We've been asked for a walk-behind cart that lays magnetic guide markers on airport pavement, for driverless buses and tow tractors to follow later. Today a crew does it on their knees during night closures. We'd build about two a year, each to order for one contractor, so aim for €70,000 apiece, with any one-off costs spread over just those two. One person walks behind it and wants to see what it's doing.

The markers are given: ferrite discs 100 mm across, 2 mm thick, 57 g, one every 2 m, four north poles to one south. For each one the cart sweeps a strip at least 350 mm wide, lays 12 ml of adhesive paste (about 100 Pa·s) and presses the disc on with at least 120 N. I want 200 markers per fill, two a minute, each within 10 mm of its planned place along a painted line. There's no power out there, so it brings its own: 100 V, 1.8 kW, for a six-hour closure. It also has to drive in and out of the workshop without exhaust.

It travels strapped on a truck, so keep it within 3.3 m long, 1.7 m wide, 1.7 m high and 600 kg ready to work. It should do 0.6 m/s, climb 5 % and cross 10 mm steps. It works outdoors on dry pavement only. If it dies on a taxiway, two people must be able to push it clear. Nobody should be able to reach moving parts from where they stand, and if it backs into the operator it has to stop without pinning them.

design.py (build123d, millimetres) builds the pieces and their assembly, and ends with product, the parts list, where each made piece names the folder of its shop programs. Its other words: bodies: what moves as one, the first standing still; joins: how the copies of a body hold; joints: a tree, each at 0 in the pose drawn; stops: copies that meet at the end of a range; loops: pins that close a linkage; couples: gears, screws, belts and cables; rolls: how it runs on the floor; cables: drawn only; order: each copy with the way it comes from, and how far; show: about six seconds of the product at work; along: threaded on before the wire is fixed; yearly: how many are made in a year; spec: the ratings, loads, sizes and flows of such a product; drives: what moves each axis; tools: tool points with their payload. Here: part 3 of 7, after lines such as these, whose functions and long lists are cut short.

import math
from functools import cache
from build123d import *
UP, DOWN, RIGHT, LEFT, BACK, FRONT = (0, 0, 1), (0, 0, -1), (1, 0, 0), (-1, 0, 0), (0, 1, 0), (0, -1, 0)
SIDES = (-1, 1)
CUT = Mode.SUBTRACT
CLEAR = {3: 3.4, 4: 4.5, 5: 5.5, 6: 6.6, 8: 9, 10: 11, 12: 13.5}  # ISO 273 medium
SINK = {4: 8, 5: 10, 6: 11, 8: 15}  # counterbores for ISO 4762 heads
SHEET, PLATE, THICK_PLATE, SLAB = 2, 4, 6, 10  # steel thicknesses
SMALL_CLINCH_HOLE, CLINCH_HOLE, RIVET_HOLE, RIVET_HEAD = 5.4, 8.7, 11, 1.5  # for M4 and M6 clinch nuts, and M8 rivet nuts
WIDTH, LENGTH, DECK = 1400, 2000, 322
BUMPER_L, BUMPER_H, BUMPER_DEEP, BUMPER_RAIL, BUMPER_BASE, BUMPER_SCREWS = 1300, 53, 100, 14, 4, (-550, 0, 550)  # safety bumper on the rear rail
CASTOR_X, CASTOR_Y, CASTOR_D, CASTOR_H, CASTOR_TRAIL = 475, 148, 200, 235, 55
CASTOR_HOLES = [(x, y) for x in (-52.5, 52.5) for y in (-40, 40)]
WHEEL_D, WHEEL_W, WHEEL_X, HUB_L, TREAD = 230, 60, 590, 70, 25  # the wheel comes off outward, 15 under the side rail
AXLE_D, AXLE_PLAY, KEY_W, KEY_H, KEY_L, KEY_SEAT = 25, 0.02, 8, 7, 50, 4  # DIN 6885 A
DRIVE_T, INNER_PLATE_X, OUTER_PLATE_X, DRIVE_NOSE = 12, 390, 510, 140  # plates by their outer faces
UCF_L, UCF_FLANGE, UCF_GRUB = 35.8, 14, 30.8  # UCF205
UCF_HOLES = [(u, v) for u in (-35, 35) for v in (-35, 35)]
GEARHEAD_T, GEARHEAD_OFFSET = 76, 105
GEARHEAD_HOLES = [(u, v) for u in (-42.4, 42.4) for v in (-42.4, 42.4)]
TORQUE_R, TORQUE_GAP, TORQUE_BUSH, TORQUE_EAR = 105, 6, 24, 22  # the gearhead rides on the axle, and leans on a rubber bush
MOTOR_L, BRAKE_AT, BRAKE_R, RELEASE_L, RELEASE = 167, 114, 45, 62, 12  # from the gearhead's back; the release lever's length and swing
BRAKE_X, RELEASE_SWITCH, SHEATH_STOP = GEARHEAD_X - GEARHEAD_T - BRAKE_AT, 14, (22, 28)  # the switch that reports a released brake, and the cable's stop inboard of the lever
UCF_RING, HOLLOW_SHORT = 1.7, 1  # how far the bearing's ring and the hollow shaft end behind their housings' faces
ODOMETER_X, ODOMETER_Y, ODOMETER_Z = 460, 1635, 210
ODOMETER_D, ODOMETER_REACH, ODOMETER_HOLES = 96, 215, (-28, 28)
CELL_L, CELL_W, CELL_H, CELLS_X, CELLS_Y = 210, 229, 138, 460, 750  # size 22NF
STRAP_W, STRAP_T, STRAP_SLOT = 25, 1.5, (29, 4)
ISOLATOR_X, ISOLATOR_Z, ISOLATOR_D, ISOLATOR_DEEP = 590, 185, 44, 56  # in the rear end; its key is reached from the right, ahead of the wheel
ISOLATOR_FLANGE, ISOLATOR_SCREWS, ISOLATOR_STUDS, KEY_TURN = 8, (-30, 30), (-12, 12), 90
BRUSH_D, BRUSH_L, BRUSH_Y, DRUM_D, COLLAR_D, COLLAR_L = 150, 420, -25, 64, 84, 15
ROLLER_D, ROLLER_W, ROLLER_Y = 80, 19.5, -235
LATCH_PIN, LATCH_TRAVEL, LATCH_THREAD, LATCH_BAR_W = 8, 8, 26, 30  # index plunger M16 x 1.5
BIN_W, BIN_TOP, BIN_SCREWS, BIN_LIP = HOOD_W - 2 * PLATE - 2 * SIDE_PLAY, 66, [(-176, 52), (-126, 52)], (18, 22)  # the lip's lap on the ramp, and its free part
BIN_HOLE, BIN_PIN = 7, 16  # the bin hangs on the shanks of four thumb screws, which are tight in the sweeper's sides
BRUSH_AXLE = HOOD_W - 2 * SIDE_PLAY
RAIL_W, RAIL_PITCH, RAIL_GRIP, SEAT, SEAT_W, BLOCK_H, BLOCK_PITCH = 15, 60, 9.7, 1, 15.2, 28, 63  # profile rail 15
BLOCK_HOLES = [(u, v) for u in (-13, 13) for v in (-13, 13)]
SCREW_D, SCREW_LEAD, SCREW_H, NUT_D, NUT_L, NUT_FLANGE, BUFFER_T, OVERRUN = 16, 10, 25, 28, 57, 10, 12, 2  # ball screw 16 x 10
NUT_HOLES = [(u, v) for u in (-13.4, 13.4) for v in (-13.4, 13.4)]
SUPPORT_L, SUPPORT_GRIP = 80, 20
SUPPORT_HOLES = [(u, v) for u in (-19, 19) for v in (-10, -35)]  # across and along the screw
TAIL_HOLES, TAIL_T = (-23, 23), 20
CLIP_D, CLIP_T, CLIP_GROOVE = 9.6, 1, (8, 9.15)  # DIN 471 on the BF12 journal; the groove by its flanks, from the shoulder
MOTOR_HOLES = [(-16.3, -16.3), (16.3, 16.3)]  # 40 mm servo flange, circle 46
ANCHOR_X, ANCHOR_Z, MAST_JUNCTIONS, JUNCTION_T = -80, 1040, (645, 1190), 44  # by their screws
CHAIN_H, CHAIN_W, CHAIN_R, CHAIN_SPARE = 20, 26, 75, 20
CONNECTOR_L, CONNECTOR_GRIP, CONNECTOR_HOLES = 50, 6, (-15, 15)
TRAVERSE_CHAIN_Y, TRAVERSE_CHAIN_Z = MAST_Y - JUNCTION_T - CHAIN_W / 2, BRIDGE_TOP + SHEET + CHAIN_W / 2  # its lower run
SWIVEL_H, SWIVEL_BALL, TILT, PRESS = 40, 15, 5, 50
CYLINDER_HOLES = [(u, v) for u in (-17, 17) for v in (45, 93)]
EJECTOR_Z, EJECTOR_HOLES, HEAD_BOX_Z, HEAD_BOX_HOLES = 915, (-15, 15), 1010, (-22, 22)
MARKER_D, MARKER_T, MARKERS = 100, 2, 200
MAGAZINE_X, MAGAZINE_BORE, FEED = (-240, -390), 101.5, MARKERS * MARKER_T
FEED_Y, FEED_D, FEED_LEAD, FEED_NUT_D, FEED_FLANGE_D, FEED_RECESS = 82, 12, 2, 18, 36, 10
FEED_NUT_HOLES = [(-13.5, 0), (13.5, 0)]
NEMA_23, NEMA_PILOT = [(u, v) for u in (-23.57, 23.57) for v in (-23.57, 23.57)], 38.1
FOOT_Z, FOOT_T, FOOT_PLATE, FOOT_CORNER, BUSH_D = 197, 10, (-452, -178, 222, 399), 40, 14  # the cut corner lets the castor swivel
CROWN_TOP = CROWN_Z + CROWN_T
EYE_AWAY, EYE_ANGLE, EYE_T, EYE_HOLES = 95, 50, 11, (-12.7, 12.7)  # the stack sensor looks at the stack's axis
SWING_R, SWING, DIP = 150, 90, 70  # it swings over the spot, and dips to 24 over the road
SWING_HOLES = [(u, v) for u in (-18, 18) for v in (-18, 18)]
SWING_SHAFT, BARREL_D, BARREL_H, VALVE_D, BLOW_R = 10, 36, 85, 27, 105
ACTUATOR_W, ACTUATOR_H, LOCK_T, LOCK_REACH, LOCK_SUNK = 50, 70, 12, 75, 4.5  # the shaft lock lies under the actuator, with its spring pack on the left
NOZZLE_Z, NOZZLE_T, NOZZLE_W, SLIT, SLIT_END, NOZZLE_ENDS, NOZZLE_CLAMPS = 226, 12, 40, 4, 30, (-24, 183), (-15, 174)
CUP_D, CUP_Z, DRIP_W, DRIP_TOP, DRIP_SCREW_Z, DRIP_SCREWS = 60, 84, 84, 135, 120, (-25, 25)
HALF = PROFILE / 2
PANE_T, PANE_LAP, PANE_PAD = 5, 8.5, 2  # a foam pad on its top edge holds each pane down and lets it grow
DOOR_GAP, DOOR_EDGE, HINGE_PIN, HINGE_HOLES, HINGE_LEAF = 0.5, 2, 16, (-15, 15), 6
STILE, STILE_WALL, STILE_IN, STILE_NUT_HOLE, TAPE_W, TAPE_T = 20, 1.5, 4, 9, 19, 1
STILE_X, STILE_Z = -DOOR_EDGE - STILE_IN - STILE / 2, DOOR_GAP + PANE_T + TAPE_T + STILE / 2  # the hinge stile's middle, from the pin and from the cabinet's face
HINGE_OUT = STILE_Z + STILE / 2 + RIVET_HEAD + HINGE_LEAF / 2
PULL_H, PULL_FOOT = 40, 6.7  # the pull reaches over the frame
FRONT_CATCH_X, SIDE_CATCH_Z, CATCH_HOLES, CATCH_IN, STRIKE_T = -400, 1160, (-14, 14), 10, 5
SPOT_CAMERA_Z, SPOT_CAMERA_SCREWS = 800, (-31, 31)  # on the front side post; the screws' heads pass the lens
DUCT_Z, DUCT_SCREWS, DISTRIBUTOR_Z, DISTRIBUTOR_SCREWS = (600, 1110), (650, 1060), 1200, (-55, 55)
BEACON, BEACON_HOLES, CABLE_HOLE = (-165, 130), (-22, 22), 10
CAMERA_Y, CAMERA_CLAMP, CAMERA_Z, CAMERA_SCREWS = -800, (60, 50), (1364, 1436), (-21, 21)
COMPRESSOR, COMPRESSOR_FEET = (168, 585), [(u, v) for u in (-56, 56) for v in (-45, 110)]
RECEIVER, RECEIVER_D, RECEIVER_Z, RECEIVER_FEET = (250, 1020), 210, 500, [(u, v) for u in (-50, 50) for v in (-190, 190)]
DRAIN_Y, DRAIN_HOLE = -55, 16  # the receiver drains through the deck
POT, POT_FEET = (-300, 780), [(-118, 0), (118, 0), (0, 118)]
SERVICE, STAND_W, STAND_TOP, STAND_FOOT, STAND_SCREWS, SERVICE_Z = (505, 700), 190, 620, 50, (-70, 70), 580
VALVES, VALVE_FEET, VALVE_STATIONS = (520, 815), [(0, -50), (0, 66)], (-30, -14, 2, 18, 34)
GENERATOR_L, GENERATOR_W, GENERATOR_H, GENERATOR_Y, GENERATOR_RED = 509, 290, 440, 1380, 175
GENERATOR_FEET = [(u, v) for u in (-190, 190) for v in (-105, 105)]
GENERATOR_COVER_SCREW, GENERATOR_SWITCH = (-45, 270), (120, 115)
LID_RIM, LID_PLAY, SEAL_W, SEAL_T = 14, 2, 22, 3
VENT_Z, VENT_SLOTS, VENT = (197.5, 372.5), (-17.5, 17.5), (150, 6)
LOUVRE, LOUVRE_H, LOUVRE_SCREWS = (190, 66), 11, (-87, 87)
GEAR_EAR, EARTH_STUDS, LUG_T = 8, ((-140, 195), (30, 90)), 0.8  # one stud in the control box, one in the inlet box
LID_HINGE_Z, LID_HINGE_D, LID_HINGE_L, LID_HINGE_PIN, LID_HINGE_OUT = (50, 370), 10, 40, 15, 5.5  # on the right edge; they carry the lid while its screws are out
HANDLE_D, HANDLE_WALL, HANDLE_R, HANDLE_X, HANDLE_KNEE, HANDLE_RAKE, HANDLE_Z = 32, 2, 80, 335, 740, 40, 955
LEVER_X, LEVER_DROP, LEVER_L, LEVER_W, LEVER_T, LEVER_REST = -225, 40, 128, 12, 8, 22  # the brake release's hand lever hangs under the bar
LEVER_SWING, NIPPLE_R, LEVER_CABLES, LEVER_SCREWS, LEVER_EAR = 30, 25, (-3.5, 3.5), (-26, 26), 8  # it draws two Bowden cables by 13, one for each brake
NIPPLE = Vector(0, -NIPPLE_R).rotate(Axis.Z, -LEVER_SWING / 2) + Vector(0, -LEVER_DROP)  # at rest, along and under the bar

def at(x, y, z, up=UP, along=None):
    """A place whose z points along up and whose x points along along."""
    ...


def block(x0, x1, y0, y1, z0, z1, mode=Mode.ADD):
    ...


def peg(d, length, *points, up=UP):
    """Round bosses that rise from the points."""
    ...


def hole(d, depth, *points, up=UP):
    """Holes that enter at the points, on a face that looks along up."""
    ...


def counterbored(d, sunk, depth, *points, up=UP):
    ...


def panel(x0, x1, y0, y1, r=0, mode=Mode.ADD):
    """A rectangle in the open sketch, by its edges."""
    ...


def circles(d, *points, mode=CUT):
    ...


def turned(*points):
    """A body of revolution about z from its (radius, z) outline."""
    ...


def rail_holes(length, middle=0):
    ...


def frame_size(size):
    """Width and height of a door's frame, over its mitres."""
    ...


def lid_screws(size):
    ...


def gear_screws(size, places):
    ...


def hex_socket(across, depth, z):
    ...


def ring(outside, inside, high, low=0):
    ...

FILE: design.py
def make_tail_circlip():
    """DIN 471, 10 x 1"""
    eyes = [(6.4, s * 2.2) for s in SIDES]
    with BuildPart() as clip:
        with BuildSketch():
            Circle(CLIP_D / 2 + 1.8)
            circles(3.2, *eyes, mode=Mode.ADD)
            circles(1.5, *eyes)
            circles(CLIP_D, (0, 0))
            panel(0, CLIP_D, -0.7, 0.7, mode=CUT)
        extrude(amount=CLIP_T)
    return clip.part


def make_thumb_screw():
    """DIN 653, M6"""
    return turned((0, -BIN_PIN), (2.4, -BIN_PIN), (3, 0.6 - BIN_PIN), (3, 0), (11.5, 0), (12, 0.5), (12, 4.5), (11.5, 5), (0, 5))


def lid_seal(size):
    """Drawn as squeezed, by a third."""
    width, height, depth = size
    with BuildPart() as seal:
        with BuildSketch(Plane.XZ.offset(SHEET - depth)):
            panel(-width / 2, width / 2, 0, height)
            panel(SEAL_W - width / 2, width / 2 - SEAL_W, SEAL_W, height - SEAL_W, mode=CUT)
            circles(CLEAR[4], *lid_screws(size))
        extrude(amount=SEAL_T)
    return seal.part


def door_tape(size):
    """Bonds a pane to its frame, and lets it grow by 0.6 at the corners. Its origin is the frame's middle."""
    width, height = (v - STILE for v in frame_size(size))
    with BuildPart() as tape:
        with BuildSketch():
            Rectangle(width + TAPE_W, height + TAPE_W)
            Rectangle(width - TAPE_W, height - TAPE_W, mode=CUT)
        extrude(amount=TAPE_T)
    return tape.part


def make_louvre():
    """Two hoods that open downward; the filter mat and gasket behind them are left out"""
    with BuildPart() as louvre:
        with BuildSketch():
            RectangleRounded(*LOUVRE, 5)
            circles(CLEAR[4], *[(u, 0) for u in LOUVRE_SCREWS])
            with Locations(*[(0, v) for v in VENT_SLOTS]):
                SlotOverall(*VENT, mode=CUT)
        extrude(amount=SHEET)
        for inset, mode in ((0, Mode.ADD), (1.5, CUT)):
            with BuildSketch(Plane.YZ):
                for v in VENT_SLOTS:
                    Polygon((v - 9, SHEET), (v + 12 - inset, SHEET), (v + 2 - inset / 2, LOUVRE_H - inset), (v - 9, LOUVRE_H - inset), align=None)
            extrude(amount=VENT[0] / 2 + 3 - inset, both=True, mode=mode)
    return louvre.part


def make_battery_strap():
    """Round its battery and through the box's floor, with the buckle toward the hatch."""
    half = CELL_L / 2
    with BuildPart() as strap:
        with BuildSketch(Plane.XZ):
            panel(-half - STRAP_T, half + STRAP_T, -SHEET - STRAP_T, CELL_H + STRAP_T, STRAP_T)
            panel(-half, half, -SHEET, CELL_H, mode=CUT)
        extrude(amount=STRAP_W / 2, both=True)
        block(half + STRAP_T, half + 12, -16, 16, 50, 95)
    return strap.part


def make_bin_lip():
    """Its origin is the ramp's edge."""
    with BuildPart() as lip:
        block(-BIN_W / 2 + 3, BIN_W / 2 - 3, -BIN_LIP[0], BIN_LIP[1], SHEET, 2 * SHEET)
    return lip.part


def make_latch_body():
    with BuildPart() as body:
        peg(16, LATCH_THREAD, (0, 0, 0), up=DOWN)
        chamfer(body.edges().group_by(Axis.Z)[0], 0.9)
        with BuildSketch():
            RegularPolygon(9.5, 6, major_radius=False)
        extrude(amount=8)
        hole(LATCH_PIN + 0.06, LATCH_THREAD + 8, (0, 0, 8))
    return body.part


def make_latch_plunger():
    """Drawn back, in its rest position."""
    r, knob = LATCH_PIN / 2, 8.3 + LATCH_TRAVEL
    with BuildPart() as plunger:
        add(turned((0, -LATCH_THREAD), (r - 0.6, -LATCH_THREAD), (r, 0.6 - LATCH_THREAD), (r, knob), (9.6, knob), (9.6, knob + 10), (15.5, knob + 17), (15.5, knob + 29), (0, knob + 29)))
        fillet(plunger.edges().group_by(Axis.Z)[-1], 8)
    return plunger.part


def make_torque_bush():
    return turned((5.1, 0), (TORQUE_BUSH / 2, 0), (TORQUE_BUSH / 2, DRIVE_T), (8, DRIVE_T), (8, DRIVE_T + TORQUE_GAP), (5.1, DRIVE_T + TORQUE_GAP))


def make_pane_pad():
    """Drawn as squeezed, by a third."""
    with BuildPart() as pad:
        block(-75, 75, -PANE_T / 2, PANE_T / 2, -PANE_PAD, 0)
    return pad.part


def make_rivet_nut():
    return turned((4, -16.5), (RIVET_HOLE / 2, -16.5), (RIVET_HOLE / 2, 0), (8, 0), (8, RIVET_HEAD), (4.1, RIVET_HEAD), (4.1, -8.5), (4, -8.5))


def make_stile_nut():
    r = STILE_NUT_HOLE / 2
    return turned((3, -14), (r, -14), (r, 0), (6.5, 0), (6.5, RIVET_HEAD), (3.6, RIVET_HEAD), (3.6, -7.5), (3, -7.5))


def make_slot_nut():
    with BuildPart() as nut:
        with BuildSketch(Plane.YZ.offset(-6)):
            Polygon((-5.3, 0), (-5.3, -3.2), (-3.5, -5), (3.5, -5), (5.3, -3.2), (5.3, 0), align=None)
        extrude(amount=17)
        hole(6, 5, (0, 0, 0))
    return nut.part


def grommet(d, wall):
    r = d / 2
    return turned((r - 2, -3), (r, -3), (r + 1, 0), (r, 0), (r, wall), (r + 3.5, wall), (r + 3.5, wall + 3), (r - 2, wall + 3))


def make_mains_gland():
    """M20 x 1.5, tightened on its cable."""
    with BuildPart() as gland:
        add(turned((0, -9), (10, -9), (10, 0), (12, 0), (12, 19), (10.5, 24.5), (7.5, 27), (0, 27)))
        for low, high in ((1, 6.5), (7.5, 17)):
            with BuildSketch(Plane.XY.offset(low)):
                RegularPolygon(12.5, 6, major_radius=False)
            extrude(amount=high - low)
        hole(10.2, 36, (0, 0, 27))
    return gland.part


def make_key():
    with BuildPart() as key:
        with BuildSketch(Plane.YZ.offset(AXLE_D / 2 - KEY_SEAT)):
            SlotOverall(KEY_L, KEY_W, rotation=90)
        extrude(amount=KEY_H)
    return key.part


def make_eye_bolt():
    with BuildPart() as bolt:
        add(turned((0, -11), (4, -11), (4, 0), (10, 0), (10, 3), (3, 7), (0, 7)))
        with Locations(at(0, 0, 20, RIGHT)):
            Torus(14, 4)
    return bolt.part


def make_shoulder_screw():
    """ISO 7379, 8 x 20, M6"""
    with BuildPart() as screw:
        add(turned((0, -11), (3, -11), (3, 0), (4, 0), (4, 20), (6.5, 20), (6.5, 25.5), (0, 25.5)))
        hex_socket(4, 3, 25.5)
    return screw.part


# ---------------------------------------------------------------- bought units of the running gear
def make_castor_top():
    with BuildPart() as top:
        with BuildSketch():
            RectangleRounded(140, 110, 10)
            circles(CLEAR[10], *CASTOR_HOLES)
        extrude(amount=-4)
        add(turned((0, -4), (0, -25.8), (7, -25.8), (10.5, -22.2), (7, -22.2), (7, -10.3), (39.5, -10.3), (31, -4)))  # upper race and king pin
    return top.part


def make_castor_fork():
    axle = CASTOR_D / 2 - CASTOR_H
    with BuildPart() as fork:
        with BuildSketch(Plane.XZ):
            Polygon((-43, -18), (-CASTOR_TRAIL - 15, axle + 3), (-CASTOR_TRAIL + 12, axle - 10), (43, -32), (43, -18), align=None)
            circles(31, (-CASTOR_TRAIL, axle), mode=Mode.ADD)
        extrude(amount=33.5, both=True)
        block(-100, 100, -29.5, 29.5, -200, -22, CUT)
        add(turned((0, -18), (43, -18), (39.5, -10.5), (0, -10.5)))  # lower race
        hole(14.2, 12, (0, 0, -10.5))
        peg(12, 86, (-CASTOR_TRAIL, -43, axle), up=BACK)
        for s in SIDES:
            with BuildSketch(Plane(at(-CASTOR_TRAIL, s * 33.5, axle, (0, s, 0)))):
                RegularPolygon(9.5, 6, major_radius=False)
            extrude(amount=8)
    return fork.part


def make_castor_wheel():
    r = CASTOR_D / 2
    half = [(6.1, 29.3), (13, 29.3), (16, 10), (66, 10), (68, 23), (76, 23), (76, 25), (r, 25)]
    with BuildPart() as wheel:
        add(turned(*half, *[(u, -v) for u, v in half[::-1]]))
        fillet(wheel.edges().filter_by(GeomType.CIRCLE).sort_by(SortBy.RADIUS)[-2:], 9)
    return wheel.part


def make_axle_bearing_housing():
    """UCF205 with its outer ring."""
    with BuildPart() as housing:
        with BuildSketch():
            RectangleRounded(95, 95, 12.5)
            circles(12, *UCF_HOLES)
        extrude(amount=UCF_FLANGE)
        add(turned((0, UCF_FLANGE), (33.5, UCF_FLANGE), (31, 27), (0, 27)))
        peg(7, 41, (0, 0, 21), up=FRONT)  # grease nipple
        hole(33.8, 27, (0, 0, 27))
        hole(48, 3.5, (0, 0, 27))
        hole(56, 7.5, (0, 0, 0), up=DOWN)
    return housing.part


GRUB_WAYS = [(math.cos(math.radians(a)), math.sin(math.radians(a)), 0) for a in (120, 240)]


def make_axle_bearing_ring():
    with BuildPart() as inner:
        add(ring(33.7, AXLE_D, UCF_L, UCF_RING))
        with Locations(*[at(17 * u, 17 * v, UCF_GRUB, (u, v, 0), UP) for u, v, _ in GRUB_WAYS]):
            Cylinder(3, 12, mode=CUT)
    return inner.part


def keyed_bore(low, high):
    hole(AXLE_D, high - low, (0, 0, high))
    block(0, AXLE_D / 2 + 3.3, -KEY_W / 2, KEY_W / 2, low, high, CUT)


def make_wheel_motor():
    """Flat hollow-shaft gearhead with motor, brake, release switch and encoder."""
    with BuildPart() as motor:
        with BuildSketch():
            panel(-52, GEARHEAD_OFFSET + 56, -52, 52, 8)
            circles(8.5, *GEARHEAD_HOLES)
            circles(40.2, (0, 0))
        extrude(amount=-GEARHEAD_T)
        with BuildSketch(Plane.XY.offset(-GEARHEAD_T)):
            panel(GEARHEAD_OFFSET - 50, GEARHEAD_OFFSET + 50, -50, 50, 8)
        extrude(amount=-12)
        hole(86, 24.2, (0, 0, 12.1 - GEARHEAD_T / 2))  # room for the last gear
        with Locations((GEARHEAD_OFFSET, 0, -GEARHEAD_T)):
            add(turned((0, 0), (48, 0), (48, -92), (43, -92), (43, -96), (BRAKE_R, -96), (BRAKE_R, -132), (34, -132), (34, -152), (10, -155), (10, -MOTOR_L), (0, -MOTOR_L)))
        front, brake = GEARHEAD_OFFSET - BRAKE_R, -GEARHEAD_T - BRAKE_AT
        block(front - RELEASE_SWITCH, front + 3, -10, 10, brake - 10, brake + 10)
        block(GEARHEAD_OFFSET, GEARHEAD_OFFSET + RELEASE_L + 7, -7, 7, brake - SHEATH_STOP[1], brake - SHEATH_STOP[0])
        hole(5.5, SHEATH_STOP[1], (GEARHEAD_OFFSET + RELEASE_L, 0, brake))
        for s in SIDES:
            hole(8.1, 6, (GEARHEAD_OFFSET, s * BRAKE_R, -GEARHEAD_T - BRAKE_AT), up=(0, s, 0))
    return motor.part


def make_brake_lever():
    """The brake's hand release, with an eye for the cable; the brake's own springs pull it back. It points to the rear, and its origin lies on the motor's axis."""
    with BuildPart() as lever:
        with BuildSketch():
            Circle(BRAKE_R + 9)
            Circle(BRAKE_R + 3, mode=CUT)
            panel(-2 * BRAKE_R, -7, -2 * BRAKE_R, 2 * BRAKE_R, mode=CUT)
        extrude(amount=5, both=True)
        for s in SIDES:
            peg(8, 10.9, (0, s * (BRAKE_R + 5), 0), up=(0, -s, 0))
        block(BRAKE_R + 5, RELEASE_L + 6, -6, 6, -5, 5)
        hole(2.5, 10, (RELEASE_L, 0, 5))
    return lever.part


def make_wheel_motor_output():
    with BuildPart() as shaft:
        peg(40, GEARHEAD_T - HOLLOW_SHORT, (0, 0, -GEARHEAD_T))
        peg(84, 24, (0, 0, -12 - GEARHEAD_T / 2))
        keyed_bore(-GEARHEAD_T, 0)
    return shaft.part


def make_wheel_centre():
    rim = WHEEL_D / 2 - TREAD
    half = [(0, HUB_L / 2), (26, HUB_L / 2), (30, 7), (rim - 12, 5), (rim - 8, 27), (rim, 27)]
    with BuildPart() as centre:
        add(turned(*half, *[(u, -v) for u, v in half[::-1]]))
        keyed_bore(-HUB_L / 2, HUB_L / 2)
        with PolarLocations(54, 5):
            Cylinder(15, HUB_L, mode=CUT)
    return centre.part


def make_tyre():
    with BuildPart() as tyre:
        add(ring(WHEEL_D, WHEEL_D - 2 * TREAD, WHEEL_W / 2, -WHEEL_W / 2))
        fillet(tyre.edges().filter_by(GeomType.CIRCLE).sort_by(SortBy.RADIUS)[-2:], 14)
    return tyre.part


ODOMETER_DROP = ODOMETER_D / 2 - ODOMETER_Z


def make_odometer_base():
    top = CASTOR_H - ODOMETER_Z
    with BuildPart() as base:
        block(-16, 16, -38, 38, top - 8, top)
        block(-16, 16, -17, 17, 0, top)
        peg(34, 32, (-16, 0, 0), up=RIGHT)  # holds the spring
        hole(12.1, 32, (16, 0, 0), up=RIGHT)
        hole(CLEAR[6], 8, *[(0, v, top) for v in ODOMETER_HOLES])
    return base.part

def make_odometer_arm():
    """With its encoder, and the lever that lifts it for transport."""
    with BuildPart() as arm:
        with BuildSketch(Plane.YZ.offset(-28)):
            SlotCenterPoint((ODOMETER_REACH / 2, ODOMETER_DROP / 2), (0, 0), 30)
        extrude(amount=11.8)
        peg(12, 205, (-20, 0, 0), up=RIGHT)
        peg(20, 8, (16.2, 0, 0), up=RIGHT)
        peg(10, 20, (180, 0, 0), up=BACK)
        with Locations((180, 30, 0)):
            Sphere(13)
        peg(50, 42, (-16.2, ODOMETER_REACH, ODOMETER_DROP), up=RIGHT)
        peg(10, 18, (-28, ODOMETER_REACH, ODOMETER_DROP), up=LEFT)
        peg(16, 3, (-45.2, ODOMETER_REACH, ODOMETER_DROP), up=LEFT)
    return arm.part


def make_odometer_wheel():
    r = ODOMETER_D / 2
    return turned((5.05, -8.4), (11, -8.4), (11, -3), (r - 8, -3), (r - 8, -6), (r, -6), (r, 6), (r - 8, 6), (r - 8, 3), (11, 3), (11, 8.4), (5.05, 8.4))


def make_brush_motor():
    """The drum motor's fixed axle, stator and gear."""
    half = BRUSH_AXLE / 2
    with BuildPart() as motor:
        add(turned((0, -half), (10, -half), (10, -205), (26, -205), (26, -20), (10, -20), (10, half), (0, half)))
        hole(8, 16, (0, 0, half))
        hole(8, 16, (0, 0, -half), up=DOWN)
    return motor.part


def make_brush_drum():
    r, half = DRUM_D / 2, BRUSH_L / 2 + 4
    return turned((10.1, half), (r, half), (r, -half), (10.1, -half), (10.1, -205.2), (27, -205.2), (27, -19.8), (10.1, -19.8))


COLLAR_SCREWS = [(0, -COLLAR_D / 2, s * (BRUSH_L - COLLAR_L) / 2) for s in SIDES]


def make_brush():
    """A sleeve with thirteen rings of bristles, and a metal collar for a set screw at each end. The bristles are drawn all round as they are bent on the road"""
    r, core, bore, half, end = BRUSH_D / 2, DRUM_D / 2 + 4, DRUM_D / 2 + 0.05, BRUSH_L / 2, BRUSH_L // 2 - COLLAR_L
    collar = [(bore, half), (COLLAR_D / 2, half), (COLLAR_D / 2, end), (core, end)]
    tufts = [p for z in range(end, -end, -30) for p in ((core, z - 3), (r, z - 1), (r, z - 29), (core, z - 27))]
    with BuildPart() as brush:
        add(turned(*collar, *tufts, *[(u, -v) for u, v in collar[::-1]]))
        hole(6, COLLAR_D / 2, *COLLAR_SCREWS, up=FRONT)
    return brush.part


def make_roller():
    with BuildPart() as roller:
        add(ring(ROLLER_D, 8.2, ROLLER_W))
        fillet(roller.edges().filter_by(GeomType.CIRCLE).sort_by(SortBy.RADIUS)[-2:], 6)
    return roller.part


def make_bumper_rail():
    """z points to the rear."""
    with BuildPart() as rail:
        block(-BUMPER_L / 2, BUMPER_L / 2, -BUMPER_H / 2, BUMPER_H / 2, 0, BUMPER_RAIL)
        block(-BUMPER_L / 2, BUMPER_L / 2, 2 - BUMPER_H / 2, BUMPER_H / 2 - 2, BUMPER_BASE, BUMPER_RAIL, CUT)
        hole(CLEAR[8] + 1, BUMPER_BASE, *[(x, 0, BUMPER_BASE) for x in BUMPER_SCREWS])
    return rail.part


def make_bumper():
    """Skinned foam round a contact strip; it switches in the first 20 and gives 60 more. A key reaches the screws through it."""
    with BuildPart() as foam:
        block(-BUMPER_L / 2, BUMPER_L / 2, 2 - BUMPER_H / 2, BUMPER_H / 2 - 2, BUMPER_BASE, BUMPER_RAIL)
        block(-BUMPER_L / 2, BUMPER_L / 2, -BUMPER_H / 2, BUMPER_H / 2, BUMPER_RAIL, BUMPER_DEEP)
        fillet(foam.edges().filter_by(Axis.X).group_by(Axis.Z)[-1], 24)
        hole(SINK[8], BUMPER_DEEP, *[(x, 0, BUMPER_DEEP) for x in BUMPER_SCREWS])
    return foam.part


def lever_saddle(side):
    """Half of the hand lever's clamp, over or under the bar, which runs along x."""
    with BuildPart() as saddle:
        peg(HANDLE_D + 10, 20, (-10, 0, 0), up=RIGHT)
        block(-10, 10, LEVER_SCREWS[0] - 6, LEVER_SCREWS[1] + 6, 0, LEVER_EAR if side > 0 else -2 * LEVER_EAR)
        block(-10, 10, -2 * HANDLE_D, 2 * HANDLE_D, side, -side * HANDLE_D, CUT)
        hole(HANDLE_D, 20, (10, 0, 0), up=RIGHT)
        hole(CLEAR[5] if side > 0 else 5, 2 * HANDLE_D, *[(0, v, HANDLE_D) for v in LEVER_SCREWS])
    return saddle.part


def make_lever_cap():
    return lever_saddle(1)


def make_lever_bracket():
    """A fork for the lever, and an arm that stops the lever and the cables' sheaths."""
    rest, top = NIPPLE.X - LEVER_W / 2 - 0.05, -HANDLE_D / 2 - 3
    with BuildPart() as bracket:
        add(lever_saddle(-1))
        block(-10, 10, -LEVER_T, LEVER_T, -LEVER_DROP - 8, top)
        block(rest - 8, 0, -LEVER_T, LEVER_T, top - 8, top)
        block(-10, 10, -LEVER_T / 2 - 0.1, LEVER_T / 2 + 0.1, -LEVER_DROP - 8, top - 8, CUT)
        block(rest - 8, rest, -LEVER_T, LEVER_T, NIPPLE.Y - 7, top)
        peg(6, 2 * LEVER_T, (0, -LEVER_T, -LEVER_DROP), up=BACK)
        hole(5.5, 8, *[(rest, v, NIPPLE.Y) for v in LEVER_CABLES], up=RIGHT)
    return bracket.part


def make_hand_lever():
    pivot = Vector(0, -LEVER_DROP)
    with BuildPart() as lever:
        with BuildSketch(Plane.XZ):
            for end in (pivot + Vector(LEVER_L, 0).rotate(Axis.Z, -LEVER_REST), NIPPLE):
                SlotCenterPoint((pivot + end) / 2, end, LEVER_W)
            circles(6.1, pivot)
        extrude(amount=LEVER_T / 2, both=True)
    return lever.part


# ---------------------------------------------------------------- bought units of the slides
def rail_section(play):
    w, n = RAIL_W / 2 + play, 5.5 + play
    half = [(w, -play), (w, 6.75), (n, 8.7), (n, 10.2), (w, 12), (w, 15 + play)]
    with BuildSketch(Plane.YZ) as section:
        Polygon(*half, *[(-u, v) for u, v in half[::-1]], align=None)
    return section.sketch


def profile_rail(length):
    with BuildPart() as rail:
        extrude(rail_section(0), length / 2, both=True)
        hole(7.5, 15 - RAIL_GRIP, *[(x, 0, 15) for x in rail_holes(length)])
        hole(CLEAR[4], 15, *[(x, 0, 15) for x in rail_holes(length)])
    return rail.part


@cache
def make_rail_block():
    with BuildPart() as carriage:
        block(-19.7, 19.7, -17, 17, 4.3, BLOCK_H)
        block(-30.7, 30.7, -16.5, 16.5, 4.3, BLOCK_H - 1.2)  # end caps with wipers
        extrude(rail_section(0.1), 31, both=True, mode=CUT)
        hole(4, 5, *[(u, v, BLOCK_H) for u, v in BLOCK_HOLES])
    return carriage.part


def ball_screw(thread):
    r, (near, far) = SCREW_D / 2, [thread + z for z in CLIP_GROOVE]
    return turned((0, -51), (5, -51), (5, -36), (6, -36), (6, 0), (r, 0), (r, thread), (5, thread),
                  (5, near), (CLIP_D / 2, near), (CLIP_D / 2, far), (5, far), (5, thread + 11), (0, thread + 11))


@cache
def make_ball_nut():
    with BuildPart() as nut:
        with BuildSketch():
            Circle(24)
            Rectangle(48, 40, mode=Mode.INTERSECT)
            circles(CLEAR[5], *NUT_HOLES, (-19, 0), (19, 0))
        extrude(amount=-NUT_FLANGE)
        peg(NUT_D - 0.02, NUT_L - NUT_FLANGE, (0, 0, 0))
        hole(SCREW_D + 0.1, NUT_L, (0, 0, NUT_L - NUT_FLANGE))
    return nut.part


def make_screw_support():
    """Fixed support and motor bracket in one; the screw's shoulder lies at z = 0."""
    with BuildPart() as support:
        block(-26, 26, -SCREW_H, 21, -SUPPORT_L, 0)
        block(-14, 14, -15, 21, 10 - SUPPORT_L, -24, CUT)  # window for the coupling
        hole(28, 24, (0, 0, 0))
        hole(30, SUPPORT_L - 24, (0, 0, -SUPPORT_L), up=DOWN)
        hole(4, 9, *[(u, v, -SUPPORT_L) for u, v in MOTOR_HOLES], up=DOWN)
        hole(9, 46 - SUPPORT_GRIP, *[(u, 21, v) for u, v in SUPPORT_HOLES], up=BACK)
        hole(CLEAR[5], 46, *[(u, 21, v) for u, v in SUPPORT_HOLES], up=BACK)
    return support.part


def make_tail_support():
    with BuildPart() as support:
        block(-30, 30, -SCREW_H, 7.5, 0, TAIL_T)
        block(-17, 17, 0, 18, 0, TAIL_T)
        hole(26, TAIL_T, (0, 0, TAIL_T))
        hole(11, 32.5 - SUPPORT_GRIP, *[(u, 7.5, TAIL_T / 2) for u in TAIL_HOLES], up=BACK)
        hole(CLEAR[6], 32.5, *[(u, 7.5, TAIL_T / 2) for u in TAIL_HOLES], up=BACK)
    return support.part


def make_coupling():
    return turned((5, -38), (13, -38), (13, -49), (11, -49), (11, -57), (13, -57), (13, -68), (4, -68), (4, -53), (5, -53))


def servo_motor(length):
    with BuildPart() as motor:
        with BuildSketch():
            RectangleRounded(40, 40, 2)
        extrude(amount=-length)
        for u, v in MOTOR_HOLES:
            block(0.72 * u, 2 * u, 0.72 * v, 2 * v, -length, -5, CUT)
        peg(29.98, 2.5, (0, 0, 0))
        block(-8, 8, 20, 29, 4 - length, 28 - length)  # motor and encoder plugs
        hole(CLEAR[4], 5, *[(u, v, 0) for u, v in MOTOR_HOLES])
        hole(8.1, 12, (0, 0, 2.5))
        hole(23, 40, (0, 0, -9))
    return motor.part


def make_servo_rotor():
    return turned((0, -48.8), (11, -48.8), (11, -9.2), (4, -9.2), (4, 25), (0, 25))


def make_end_sensor():
    return turned((0, 0), (4, 0), (4, 28), (3, 28), (3, 32), (0, 32))


def junction_box(half):
    with BuildPart() as box:
        block(-half, half, -15, 45, 0, 8)
        with BuildSketch():
            panel(14 - half, half - 14, -15, 45, 4)
        extrude(amount=JUNCTION_T)
        hole(CLEAR[4], 8, *[(s * (half - 8), 0, 8) for s in SIDES])
    return box.part


JUNCTION_INSERTS = [(u, TRAVERSE_CHAIN_Z + 2 * CHAIN_R - MAST_JUNCTIONS[1], JUNCTION_T) for u in CONNECTOR_HOLES]


def make_junction_box():
    """An energy chain's connector can be screwed on its face, over the leads' entry."""
    with BuildPart() as box:
        add(junction_box(50))
        hole(4, 8, *JUNCTION_INSERTS)
    return box.part


def make_load_button():
    with BuildPart() as box:
        add(junction_box(30))
        peg(26, 10, (0, 15, JUNCTION_T))
    return box.part


def make_chain_connector():
    """The chain's end link, with the comb that grips its leads."""
    with BuildPart() as connector:
        block(-CONNECTOR_L / 2, CONNECTOR_L / 2, -CHAIN_W / 2, CHAIN_W / 2, 0, CHAIN_W)
        fillet(connector.edges().filter_by(Axis.X), 2)
        counterbored(4, CHAIN_W - CONNECTOR_GRIP, CHAIN_W, *[(u, 0, CHAIN_W) for u in CONNECTOR_HOLES])
    return connector.part


def make_press_cylinder():
    with BuildPart() as body:
        with BuildSketch(Plane.XY.offset(16)):
            RectangleRounded(93, 40, 3)
            circles(16.1, (-32, 0), (32, 0))
            with GridLocations(64, 40, 2, 2):  # grooves for the position switches
                Rectangle(4, 5, mode=CUT)
        extrude(amount=104)
        hole(12.1, 20, (0, 0, 16), up=DOWN)
        hole(25.1, 62, (0, 0, 98))
        hole(9.5, 6, *[(u, 20, v) for u, v in CYLINDER_HOLES], up=BACK)
        hole(CLEAR[5], 40, *[(u, 20, v) for u, v in CYLINDER_HOLES], up=BACK)
        peg(12, 14, (0, 20, 28), (0, 20, 108), up=BACK)  # flow controls
        peg(10, 14, (17, 20, 24), up=BACK)  # air to release the rod lock
    return body.part


def make_press_rod():
    with BuildPart() as rod:
        with BuildSketch():
            RectangleRounded(90, 38, 3)
        extrude(amount=10)
        peg(16, 135, (-32, 0, 10), (32, 0, 10))
        peg(12, 80, (0, 0, 10))
        peg(25, 12, (0, 0, 36 + PRESS))
        hole(8, 12, (0, 0, 0), up=DOWN)
    return rod.part


def make_swivel_socket():
    """Its origin is the ball's centre."""
    top = SWIVEL_H - SWIVEL_BALL
    with BuildPart() as socket:
        add(turned((0, top + 10), (0, -9.5), (13, -9.5), (15, -6), (15, top), (4, top), (4, top + 10)))
        Sphere(9.05, mode=CUT)
        hole(11.8, 9.5, (0, 0, 0))
    return socket.part


def make_swivel_ball():
    with BuildPart() as ball:
        add(turned((0, 0), (0, -SWIVEL_BALL - 13), (4, -SWIVEL_BALL - 13), (4, -SWIVEL_BALL), (9, -SWIVEL_BALL), (9, 3.5 - SWIVEL_BALL), (5, 3.5 - SWIVEL_BALL), (5, 0)))
        Sphere(9)
    return ball.part


def make_pad_fitting():
    return turned((1.2, -4), (2.5, -4), (2.5, 0), (5, 0), (5, 13), (3.5, 13), (3.5, 15), (1.2, 15))


def make_ejector():
    with BuildPart() as ejector:
        block(-22, 22, 0, 8, -8, 8)
        block(-9, 9, 0, 34, -28, 28)
        peg(14, 22, (9, 20, 15), up=RIGHT)  # silencer
        hole(CLEAR[4], 8, *[(u, 8, 0) for u in EJECTOR_HOLES], up=BACK)
    return ejector.part


# ---------------------------------------------------------------- bought units of magazines and nozzle
def make_feed_motor():
    with BuildPart() as motor:
        with BuildSketch():
            RectangleRounded(56.4, 56.4, 4)
            circles(5, *NEMA_23)
        extrude(amount=5)
        with BuildSketch(Plane.XY.offset(5)):
            Rectangle(56.4, 37)
            Rectangle(37, 56.4)
        extrude(amount=51)
        peg(40, 18, (0, 0, 56))  # encoder
        peg(NEMA_PILOT, 1.6, (0, 0, 0), up=DOWN)
        hole(FEED_D + 0.1, 12, (0, 0, -1.6), up=DOWN)
        hole(31, 36, (0, 0, 46))
    return motor.part


def make_feed_screw():
    return turned((0, FOOT_Z - CROWN_TOP), (FEED_D / 2, FOOT_Z - CROWN_TOP), (FEED_D / 2, 10.2), (15, 10.2), (15, 45.8), (0, 45.8))


def make_feed_nut():
    with BuildPart() as nut:
        peg(FEED_FLANGE_D, 5, (0, 0, -5))
        peg(FEED_NUT_D, 19, (0, 0, 0))
        hole(FEED_D + 0.1, 24, (0, 0, 19))
        hole(CLEAR[4], 5, *[(u, v, 0) for u, v in FEED_NUT_HOLES])
    return nut.part


def make_flanged_bush():
    return turned((FEED_D / 2 + 0.05, -9), (BUSH_D / 2, -9), (BUSH_D / 2, 0), (10, 0), (10, 1), (FEED_D / 2 + 0.05, 1))


def make_marker_stack():
    """200 discs; a line marks every tenth."""
    r, step = MARKER_D / 2, 10 * MARKER_T
    return turned((0, 0), *[p for k in range(MARKERS // 10) for p in ((r - 0.5, k * step), (r, k * step + 0.5), (r, (k + 1) * step - 0.5))], (r - 0.5, FEED), (0, FEED))


def make_stack_sensor():
    with BuildPart() as sensor:
        block(-10, 10, -15.5, 15.5, 0, EYE_T)
        block(-10, -9.5, -9, 9, 2, EYE_T - 2, CUT)  # lens
        hole(3.2, EYE_T, *[(0, v, EYE_T) for v in EYE_HOLES])
    return sensor.part


def make_swing_actuator():
    with BuildPart() as body:
        with BuildSketch():
            RectangleRounded(ACTUATOR_W, ACTUATOR_W, 5)
        extrude(amount=-ACTUATOR_H)
        peg(12, 12, *[(ACTUATOR_W / 2, v, -40) for v in (-10, 10)], up=RIGHT)  # flow controls
        hole(4, 11, *[(u, v, -ACTUATOR_H) for u, v in SWING_HOLES], up=DOWN)
        hole(5, 12, *[(u, v, 0) for u, v in SWING_HOLES])
        peg(BARREL_D, BARREL_H, (0, 0, 0))
        peg(10, 12, (-8, 0, BARREL_H), (8, 0, BARREL_H))  # the stroke's ports
        hole(SWING_SHAFT + 0.1, 20, (0, 0, -ACTUATOR_H), up=DOWN)
        hole(30, 50.4 + DIP, (0, 0, 70.2))
    return body.part


def make_shaft_lock():
    """Springs shut its jaws on the shaft whenever the air is off, and so hold dip and swing. It is drawn open, and its origin is the actuator's underside."""
    with BuildPart() as lock:
        with BuildSketch():
            RectangleRounded(ACTUATOR_W, ACTUATOR_W, 5)
            panel(-LOCK_REACH, 0, -13, 13, 3)
            circles(SWING_SHAFT + 0.2, (0, 0))
        extrude(amount=-LOCK_T)
        peg(26, LOCK_REACH - ACTUATOR_W / 2 - 2, (-LOCK_REACH, 0, 2), up=RIGHT)  # springs and piston
        peg(9, 10, (15 - LOCK_REACH, 12, 2), up=BACK)  # port
        counterbored(4, LOCK_SUNK, LOCK_T, *[(u, v, -LOCK_T) for u, v in SWING_HOLES], up=DOWN)
    return lock.part


def make_dip_piston():
    """It carries the vane drive that turns the shaft."""
    return turned((SWING_SHAFT / 2 + 0.05, 20), (14.9, 20), (14.9, 70), (0, 70), (0, 60), (10.1, 60), (10.1, 30), (SWING_SHAFT / 2 + 0.05, 30))


def make_swing_shaft():
    return turned((0, NOZZLE_Z - DECK - 2), (SWING_SHAFT / 2, NOZZLE_Z - DECK - 2), (SWING_SHAFT / 2, 30.2), (10, 30.2), (10, 59.8), (0, 59.8))


def make_adhesive_valve():
    r = VALVE_D / 2
    return turned((0, -132), (5, -132), (6, -102), (8, -100), (8, -92), (r, -86), (r, NOZZLE_T), (r + 2, NOZZLE_T), (r + 2, NOZZLE_T + 5), (r, NOZZLE_T + 5), (r, 40), (5, 40), (5, 50), (0, 50))


def make_blow_nozzle():
    return turned((1, -105), (2, -105), (3, -95), (3, -NOZZLE_T), (4, -NOZZLE_T), (4, 0), (7, 0), (7, 5), (5.5, 5), (5.5, 20), (1, 20))


def make_drip_cup():
    r = CUP_D / 2
    return turned((0, -24), (r - 3, -24), (r, 0), (r + 4, 0), (r + 4, 1), (r - 1, 1), (r - 4, -23), (0, -23))


# ---------------------------------------------------------------- bought units on the cabinet
def make_hinge_frame_leaf():
    with BuildPart() as leaf:
        block(2, 30, -25, 25, 0, HINGE_LEAF)
        block(2, 8, -25, 25, 0, HINGE_OUT - 7)
        block(2, 6, -25, 0, 0, HINGE_OUT)
        peg(12, 25, (0, -25, HINGE_OUT), up=BACK)
        peg(6, 25, (0, 0, HINGE_OUT), up=BACK)
        peg(9, 2, (0, 25.2, HINGE_OUT), up=BACK)
        peg(6, 1, (0, 25, HINGE_OUT), up=BACK)
        hole(CLEAR[6], HINGE_LEAF, *[(HINGE_PIN, v, HINGE_LEAF) for v in HINGE_HOLES])
    return leaf.part


def make_hinge_door_leaf():
    low, top = HINGE_OUT - HINGE_LEAF / 2, HINGE_OUT + HINGE_LEAF / 2
    with BuildPart() as leaf:
        block(STILE_X - STILE / 2, -7, -25, 25, low, top)
        block(-8, 0, 0.05, 25, low, top)
        peg(12, 24.95, (0, 0.05, HINGE_OUT), up=BACK)
        hole(6.1, 25, (0, 25, HINGE_OUT), up=BACK)
        hole(CLEAR[6], HINGE_LEAF, *[(STILE_X, v, top) for v in HINGE_HOLES])
    return leaf.part


def make_lid_hinge_pin():
    """Its nose is welded to the box's side, ahead of the lid's rim."""
    with BuildPart() as half:
        peg(LID_HINGE_D, LID_HINGE_L / 2, (0, 0, 0), up=DOWN)
        fillet(half.edges().group_by(Axis.Z)[0], 4)
        block(-LID_HINGE_OUT - LID_PLAY - SHEET, 0, -10, -3, 4 - LID_HINGE_L / 2, 0)
        peg(6, LID_HINGE_PIN, (0, 0, 0))
    return half.part


def make_lid_hinge_socket():
    """Its nose is welded to the lid's rim."""
    with BuildPart() as half:
        peg(LID_HINGE_D, LID_HINGE_L / 2, (0, 0, 0))
        fillet(half.edges().group_by(Axis.Z)[-1], 4)
        block(-LID_HINGE_OUT, 0, 0, 7, 0, LID_HINGE_L / 2 - 4)
        hole(6.3, LID_HINGE_PIN + 1, (0, 0, 0), up=DOWN)
    return half.part


def make_door_switch():
    with BuildPart() as switch:
        block(-25, 25, 0, 20, -28, DOOR_GAP - STRIKE_T)
        hole(11, 8, *[(u, 20, -HALF) for u in CATCH_HOLES], up=BACK)
        hole(CLEAR[6], 20, *[(u, 20, -HALF) for u in CATCH_HOLES], up=BACK)
    return switch.part


def make_door_strike():
    with BuildPart() as strike:
        block(-22, 22, 2, 18, DOOR_GAP - STRIKE_T, DOOR_GAP)
        hole(4, STRIKE_T, *[(u, CATCH_IN, DOOR_GAP) for u in CATCH_HOLES])
    return strike.part


def make_door_pull():
    face = DOOR_GAP + PANE_T
    with BuildPart() as pull:
        block(-25, 25, -2, 17, face, face + PULL_H)
        block(-25, 25, -24, -2, face + PULL_H - 7, face + PULL_H)
        fillet(pull.edges().filter_by(Axis.Z).group_by(Axis.Y)[0], 8)
        counterbored(4, PULL_H - PULL_FOOT, PULL_H, *[(u, CATCH_IN, face + PULL_H) for u in CATCH_HOLES])
    return pull.part


def make_wiring_duct():
    with BuildPart() as duct:
        block(-40, 0, -20, 20, *DUCT_Z)
        block(-38, -2, -18, 18, *DUCT_Z, CUT)
        block(-40, -2, -12, 12, *DUCT_Z, CUT)
        with Locations(*[(-26, 0, z) for z in range(DUCT_Z[0] + 30, DUCT_Z[1], 30)]):
            Box(30, 42, 12, mode=CUT)
        hole(CLEAR[6], 2, *[(0, 0, z) for z in DUCT_SCREWS], up=RIGHT)
    return duct.part


def make_distributor():
    with BuildPart() as box:
        block(-12, 0, -15, 15, -65, 65)
        block(-24, 0, -15, 15, -47, 47)
        peg(10, 8, *[(-24, y, z) for y in (-7, 7) for z in (-33, -11, 11, 33)], up=LEFT)
        hole(CLEAR[6], 12, *[(0, 0, z) for z in DISTRIBUTOR_SCREWS], up=RIGHT)
    return box.part


def make_beacon_base():
    with BuildPart() as base:
        peg(70, 18, (0, 0, 0))
        hole(60, 7, (0, 0, 18))
        hole(4, 9, *[(u, 0, 0) for u in BEACON_HOLES], up=DOWN)
    return base.part


def make_beacon_lens():
    with BuildPart() as lens:
        peg(70, 44, (0, 0, 18))
        fillet(lens.edges().group_by(Axis.Z)[-1], 10)
        peg(60, 6, (0, 0, 18), up=DOWN)
    return lens.part


def make_line_camera():
    with BuildPart() as camera:
        block(-88, 72, -48, 48, -44, 0)
        fillet(camera.edges().filter_by(Axis.Y).group_by(Axis.Z)[0], 32)
        fillet(camera.faces().filter_by(Axis.Y).edges(), 5)
        peg(36, 6, (-8, 0, -44), up=DOWN)  # lens, looking at the road
        hole(6, 18, *[(u, 0, 0) for u in CAMERA_SCREWS])
    return camera.part


def make_spot_camera():
    """Looks down at the laying spot, past the module base's rear edge."""
    with BuildPart() as camera:
        block(-12, 0, -HALF, HALF, -39, 39)
        block(-52, 0, -HALF, HALF, -18, 18)
        peg(20, 6, (-34, 0, -18), up=DOWN)  # lens
        hole(CLEAR[6], 12, *[(0, 0, z) for z in SPOT_CAMERA_SCREWS], up=RIGHT)
    return camera.part


# ---------------------------------------------------------------- bought units for air, adhesive and power
def make_compressor():
    with BuildPart() as compressor:
        block(-64, 64, -55, 120, 0, 6)
        peg(30, 50, *[(0, v, 6) for v in (-30, 95)])  # rubber mounts
        peg(88, 250, (0, -110, 98), up=BACK)
        with BuildSketch(Plane.XZ.offset(145)):  # fan housing
            panel(-45, 45, 46, 222, 8)
        extrude(amount=-40)
        with Locations(*[(0, -145, z) for z in range(66, 210, 14)]):
            Box(70, 6, 6, mode=CUT)
        block(-36, 36, 5, 125, 98, 160)
        hole(CLEAR[6], 6, *[(u, v, 6) for u, v in COMPRESSOR_FEET])
        peg(56, 45, (0, 35, 160), (0, 95, 160))  # finned cylinders and their head
        with Locations(*[(0, 65, z) for z in (168, 180, 192)]):
            Box(76, 134, 4)
        with BuildSketch(Plane.XY.offset(204)):
            panel(-42, 42, -95, 140, 12)
        extrude(amount=32)
        fillet(compressor.edges().group_by(Axis.Z)[-1], 8)
    return compressor.part


def make_receiver():
    r, high = RECEIVER_D / 2, RECEIVER_Z - DECK
    with BuildPart() as receiver:
        with BuildSketch(Plane.XY.offset(high)):
            RectangleRounded(RECEIVER_D, 350, 70)
            panel(-r, 0, -175, 175, mode=CUT)
        revolve(axis=Axis((0, 0, high), BACK))
        for s in SIDES:
            block(-62, 62, s * 80, s * 200, 0, 4)
            block(-62, 62, s * 80, s * 86, 0, high - 60)
        peg(20, 30, (0, 40, high + r - 4), (0, -60, high + r - 4))  # ports with check and safety valve
        block(-95, -51, 75, 125, high + 45, high + r)  # pressure switch, on the shoulder and clear of the starter's rope
        with Locations((0, DRAIN_Y, high - r)):  # automatic drain
            add(turned((0, 4), (8, 4), (8, -8), (16, -10), (16, -48), (4, -54), (4, -68), (0, -68)))
        hole(CLEAR[6] + 0.4, 4, *[(u, v, 4) for u, v in RECEIVER_FEET])
    return receiver.part


def make_adhesive_pot():
    with BuildPart() as pot:
        add(turned((0, 0), (100, 0), (100, 290), (107, 290), (107, 304), (90, 312), (40, 326), (0, 328)))
        for u, v in POT_FEET:
            block(0.88 * u - 26, 0.88 * u + 26, 0.88 * v - 26, 0.88 * v + 26, 0, 4)
        peg(20, 40, (55, 0, 310), (0, -55, 310))  # air inlet with regulator, outlet
        with Locations((0, 0, 304)), PolarLocations(92, 4, 45):  # lid clamps
            Cylinder(11, 40)
        hole(CLEAR[6] + 0.4, 4, *[(u, v, 4) for u, v in POT_FEET])
    return pot.part


def make_service_unit():
    """Dump valve, filter-regulator and mist separator on one bracket."""
    with BuildPart() as unit:
        block(-88, 88, -8, 0, -18, 18)
        for x in (-58, 0, 58):
            block(x - 26, x + 26, -56, -8, -26, 26)
            with Locations((x, -32, 0)):
                add(turned((0, -160), (5, -160), (5, -146), (21, -136), (21, -50), (23, -50), (23, -26), (0, -26)))
        peg(32, 40, (0, -32, 26))
        peg(22, 22, (-58, -32, 26))
        hole(6, 12, *[(u, 0, 0) for u in STAND_SCREWS], up=BACK)
    return unit.part


VALVE_PORTS = [(-60, y, z) for y in VALVE_STATIONS for z in (55, 72)]


def make_valve_terminal():
    with BuildPart() as terminal:
        block(-45, 45, -58, 74, 0, 6)
        block(-45, 45, -42, 58, 0, 44)
        for y in VALVE_STATIONS:
            block(-50, 50, y - 7.5, y + 7.5, 44, 86)
        peg(11, 10, *[(x + 10, y, z) for x, y, z in VALVE_PORTS], up=LEFT)
        block(-20, 20, 44, 58, 44, 80)  # multi-pole plug
        peg(14, 24, (25, 2, 86))  # the press's own regulator
        peg(11, 10, (-45, 26, 28), (-45, -22, 28), up=LEFT)  # outlets of the supply gallery
        hole(CLEAR[6], 6, *[(u, v, 6) for u, v in VALVE_FEET])
    return terminal.part


@cache
def generator_body():
    half, wide, top = GENERATOR_L / 2, GENERATOR_W / 2, GENERATOR_H
    with BuildPart() as body:
        with BuildSketch(Plane.XZ) as side:
            Polygon((-half + 12, 50), (half - 12, 50), (half, 325), (half - 85, top), (85 - half, top), (-half, 325), align=None)
            fillet(side.vertices().filter_by_position(Axis.Y, 100, top), 55)
        extrude(amount=wide, both=True)
        with BuildSketch(Plane.YZ) as end:
            Polygon((-wide + 10, 50), (wide - 10, 50), (wide, 330), (45, top + 12), (-45, top + 12), (-wide, 330), align=None)
            fillet(end.vertices().filter_by_position(Axis.Y, 100, 400), 110)
        extrude(amount=half, both=True, mode=Mode.INTERSECT)
    return body.part


def make_generator_shell():
    wide = GENERATOR_W / 2
    with BuildPart() as shell:
        add(generator_body())
        block(-GENERATOR_RED, GENERATOR_RED, -wide, wide, 0, GENERATOR_H, Mode.INTERSECT)
        with BuildSketch(Plane.XZ):  # under the carrying handle
            with Locations((-15, GENERATOR_H - 48)):
                SlotOverall(190, 40)
        extrude(amount=wide, both=True, mode=CUT)
        block(-115, 85, -6, 6, GENERATOR_H - 72, GENERATOR_H - 24)
        with BuildSketch(Plane.XZ.offset(13 - wide)):  # seam of the service cover, and the starter's recess
            panel(-155, 65, 80, 290, 20)
            panel(-152, 62, 83, 287, 17, CUT)
            panel(85, 155, 160, 255, 10)
            with Locations(*[(-115, z) for z in range(105, 170, 12)]):  # the cover's vents
                SlotOverall(55, 5)
            circles(18, GENERATOR_COVER_SCREW, mode=Mode.ADD)
            circles(56, GENERATOR_SWITCH, mode=Mode.ADD)
        extrude(amount=-20, mode=CUT)
        peg(13, 8, (GENERATOR_COVER_SCREW[0], wide - 13, GENERATOR_COVER_SCREW[1]), up=BACK)
        x, z = GENERATOR_SWITCH  # the engine switch's dial and its fin
        peg(48, 4, (x, wide - 13, z), up=BACK)
        block(x - 4, x + 4, wide - 13, wide - 1, z - 22, z + 22)
        hole(12, wide - 40, *[(u, wide, GENERATOR_H - 45) for u in (-130, 100)], up=BACK)  # the handle's screws
    return shell.part


def generator_end(s):
    with BuildPart() as cover:
        add(generator_body())
        block(s * GENERATOR_RED, s * GENERATOR_L, -GENERATOR_W, GENERATOR_W, 0, GENERATOR_H, Mode.INTERSECT)
        with BuildSketch(Plane.YZ.offset(s * (GENERATOR_L / 2 - 20))):
            with Locations(*[(0, z) for z in range(80, 170 if s > 0 else 290, 22)]):  # air inlet, or the silencer's louvres
                SlotOverall(170, 10)
            if s > 0:
                panel(-90, 90, 185, 295, 12)
        extrude(amount=s * 25, mode=CUT)
        if s > 0:  # the 15 A outlet under its cap, and the parallel socket with its touch-proof plug
            peg(36, 16, *[(GENERATOR_L / 2 - 20, y, 240) for y in (-45, 45)], up=RIGHT)
    return cover.part


def make_generator_base():
    with BuildPart() as base:
        with BuildSketch(Plane.XY.offset(15)):
            RectangleRounded(GENERATOR_L - 24, GENERATOR_W - 20, 15)
        extrude(amount=35)
        peg(40, 15, *[(u, v, 0) for u, v in GENERATOR_FEET])  # rubber mounts with studs, in place of its feet
        peg(8, 16, *[(u, v, 0) for u, v in GENERATOR_FEET], up=DOWN)
    return base.part


def make_fuel_cap():
    with BuildPart() as cap:
        peg(58, 8, (125, 0, GENERATOR_H))
        fillet(cap.edges().group_by(Axis.Z)[-1], 3)
    return cap.part


def make_starter_grip():
    face = GENERATOR_W / 2 - 13
    with BuildPart() as grip:
        peg(14, 8, (120, face, 215), up=BACK)
        peg(16, 60, (90, face + 12, 215), up=RIGHT)
    return grip.part


CELL_POSTS = [(CELL_L / 2 + 6, v, 105) for v in (-80, 80)]  # minus and plus, under their covers


def make_battery():
    with BuildPart() as battery:
        with BuildSketch(Plane.YZ.offset(-CELL_L / 2)):
            panel(-CELL_W / 2, CELL_W / 2, 0, CELL_H, 6)
        extrude(amount=CELL_L)
        peg(16, 6, *[(CELL_L / 2, y, z) for _, y, z in CELL_POSTS], up=RIGHT)
    return battery.part


def floor_unit(width, length, high, fins=0):
    """A sealed unit that is screwed to the battery box's floor from below."""
    with BuildPart() as unit:
        with BuildSketch():
            RectangleRounded(width, length, 4)
        extrude(amount=high)
        if fins:
            with Locations((0, 12, high)), GridLocations(width / (fins + 1), 1, fins, 1):
                Box(4, length - 34, 16, mode=CUT)
        block(8 - width / 2, width / 2 - 8, 4 - length / 2, 20 - length / 2, high, high + 10)  # terminals
        hole(4, 9, *[(s * 25, 0, 0) for s in SIDES], up=DOWN)
    return unit.part


def make_isolator():
    """Its flange lies on the outside of the wall, at z = 0; its studs are covered."""
    with BuildPart() as body:
        with BuildSketch():
            RectangleRounded(2 * ISOLATOR_SCREWS[1] + 16, ISOLATOR_D + 12, 12)
            circles(6, *[(u, 0) for u in ISOLATOR_SCREWS])
        extrude(amount=ISOLATOR_FLANGE)
        peg(26, 22, (0, 0, 0))
        peg(ISOLATOR_D, ISOLATOR_DEEP - 16, (0, 0, 0), up=DOWN)
        peg(16, ISOLATOR_DEEP, *[(u, 0, 0) for u in ISOLATOR_STUDS], up=DOWN)
        hole(14.1, 22, (0, 0, 22))
        hole(18.2, 6.1, (0, 0, 6.1))
    return body.part


def make_isolator_key():
    """Drawn on; it comes out only when it is turned off."""
    with BuildPart() as key:
        peg(14, 30, (0, 0, 0))
        peg(18, 6, (0, 0, 0))  # its bayonet
        with BuildSketch(Plane.XY.offset(26)):
            SlotOverall(46, 9)
        extrude(amount=18)
    return key.part


def control_gear(size):
    """A unit for panel mounting, with its back on y = 0, two fixing ears and two vents."""
    width, high, deep = size
    with BuildPart() as unit:
        block(-width / 2, width / 2, 0, deep - 8, -high / 2, high / 2)
        block(-8, 8, 0, 4, -high / 2 - 2 * GEAR_EAR + 2, high / 2 + 2 * GEAR_EAR - 2)
        block(2 - width / 2, width / 2 - 2, 0, deep, 2 - high / 2, high / 2 - 2)
        with Locations(*[(0, deep, s * high / 8) for s in SIDES]):
            Box(width - 10, 4, 2, mode=CUT)
        hole(CLEAR[4], 4, *[(x, 4, z) for x, z in gear_screws(size, [(0, 0)])], up=BACK)
    return unit.part


# The leads that leave the control box, in two rows: place across the box, and diameter
LANE_ROWS = ({"mains": (-150, 10), "charger": (-132, 8), "compressor": (-114, 8), "sweeper": (-96, 8), "earth": (-84, 4), "operator": (-72, 5), "console": (-54, 5), "enable": (-39, 5), "wheels": (-18, 7), "odometer": (0, 5),
              "feed 2": (18, 7), "valves": (37, 7), "feed 1": (56, 7), "sensors": (76, 7), "traverse": (100, 8), "head": (120, 7), "lift": (140, 8)},
             {"bond": (-105, 4), "bumper": (-90, 5), "doors": (-77, 5), "stop": (-63, 5), "dump": (-45, 4), "brakes": (-33, 4), "panel": (-17, 7), "joystick": (-4, 5), "camera": (28, 5), "battery": (149, 7), "key": (159, 4)})
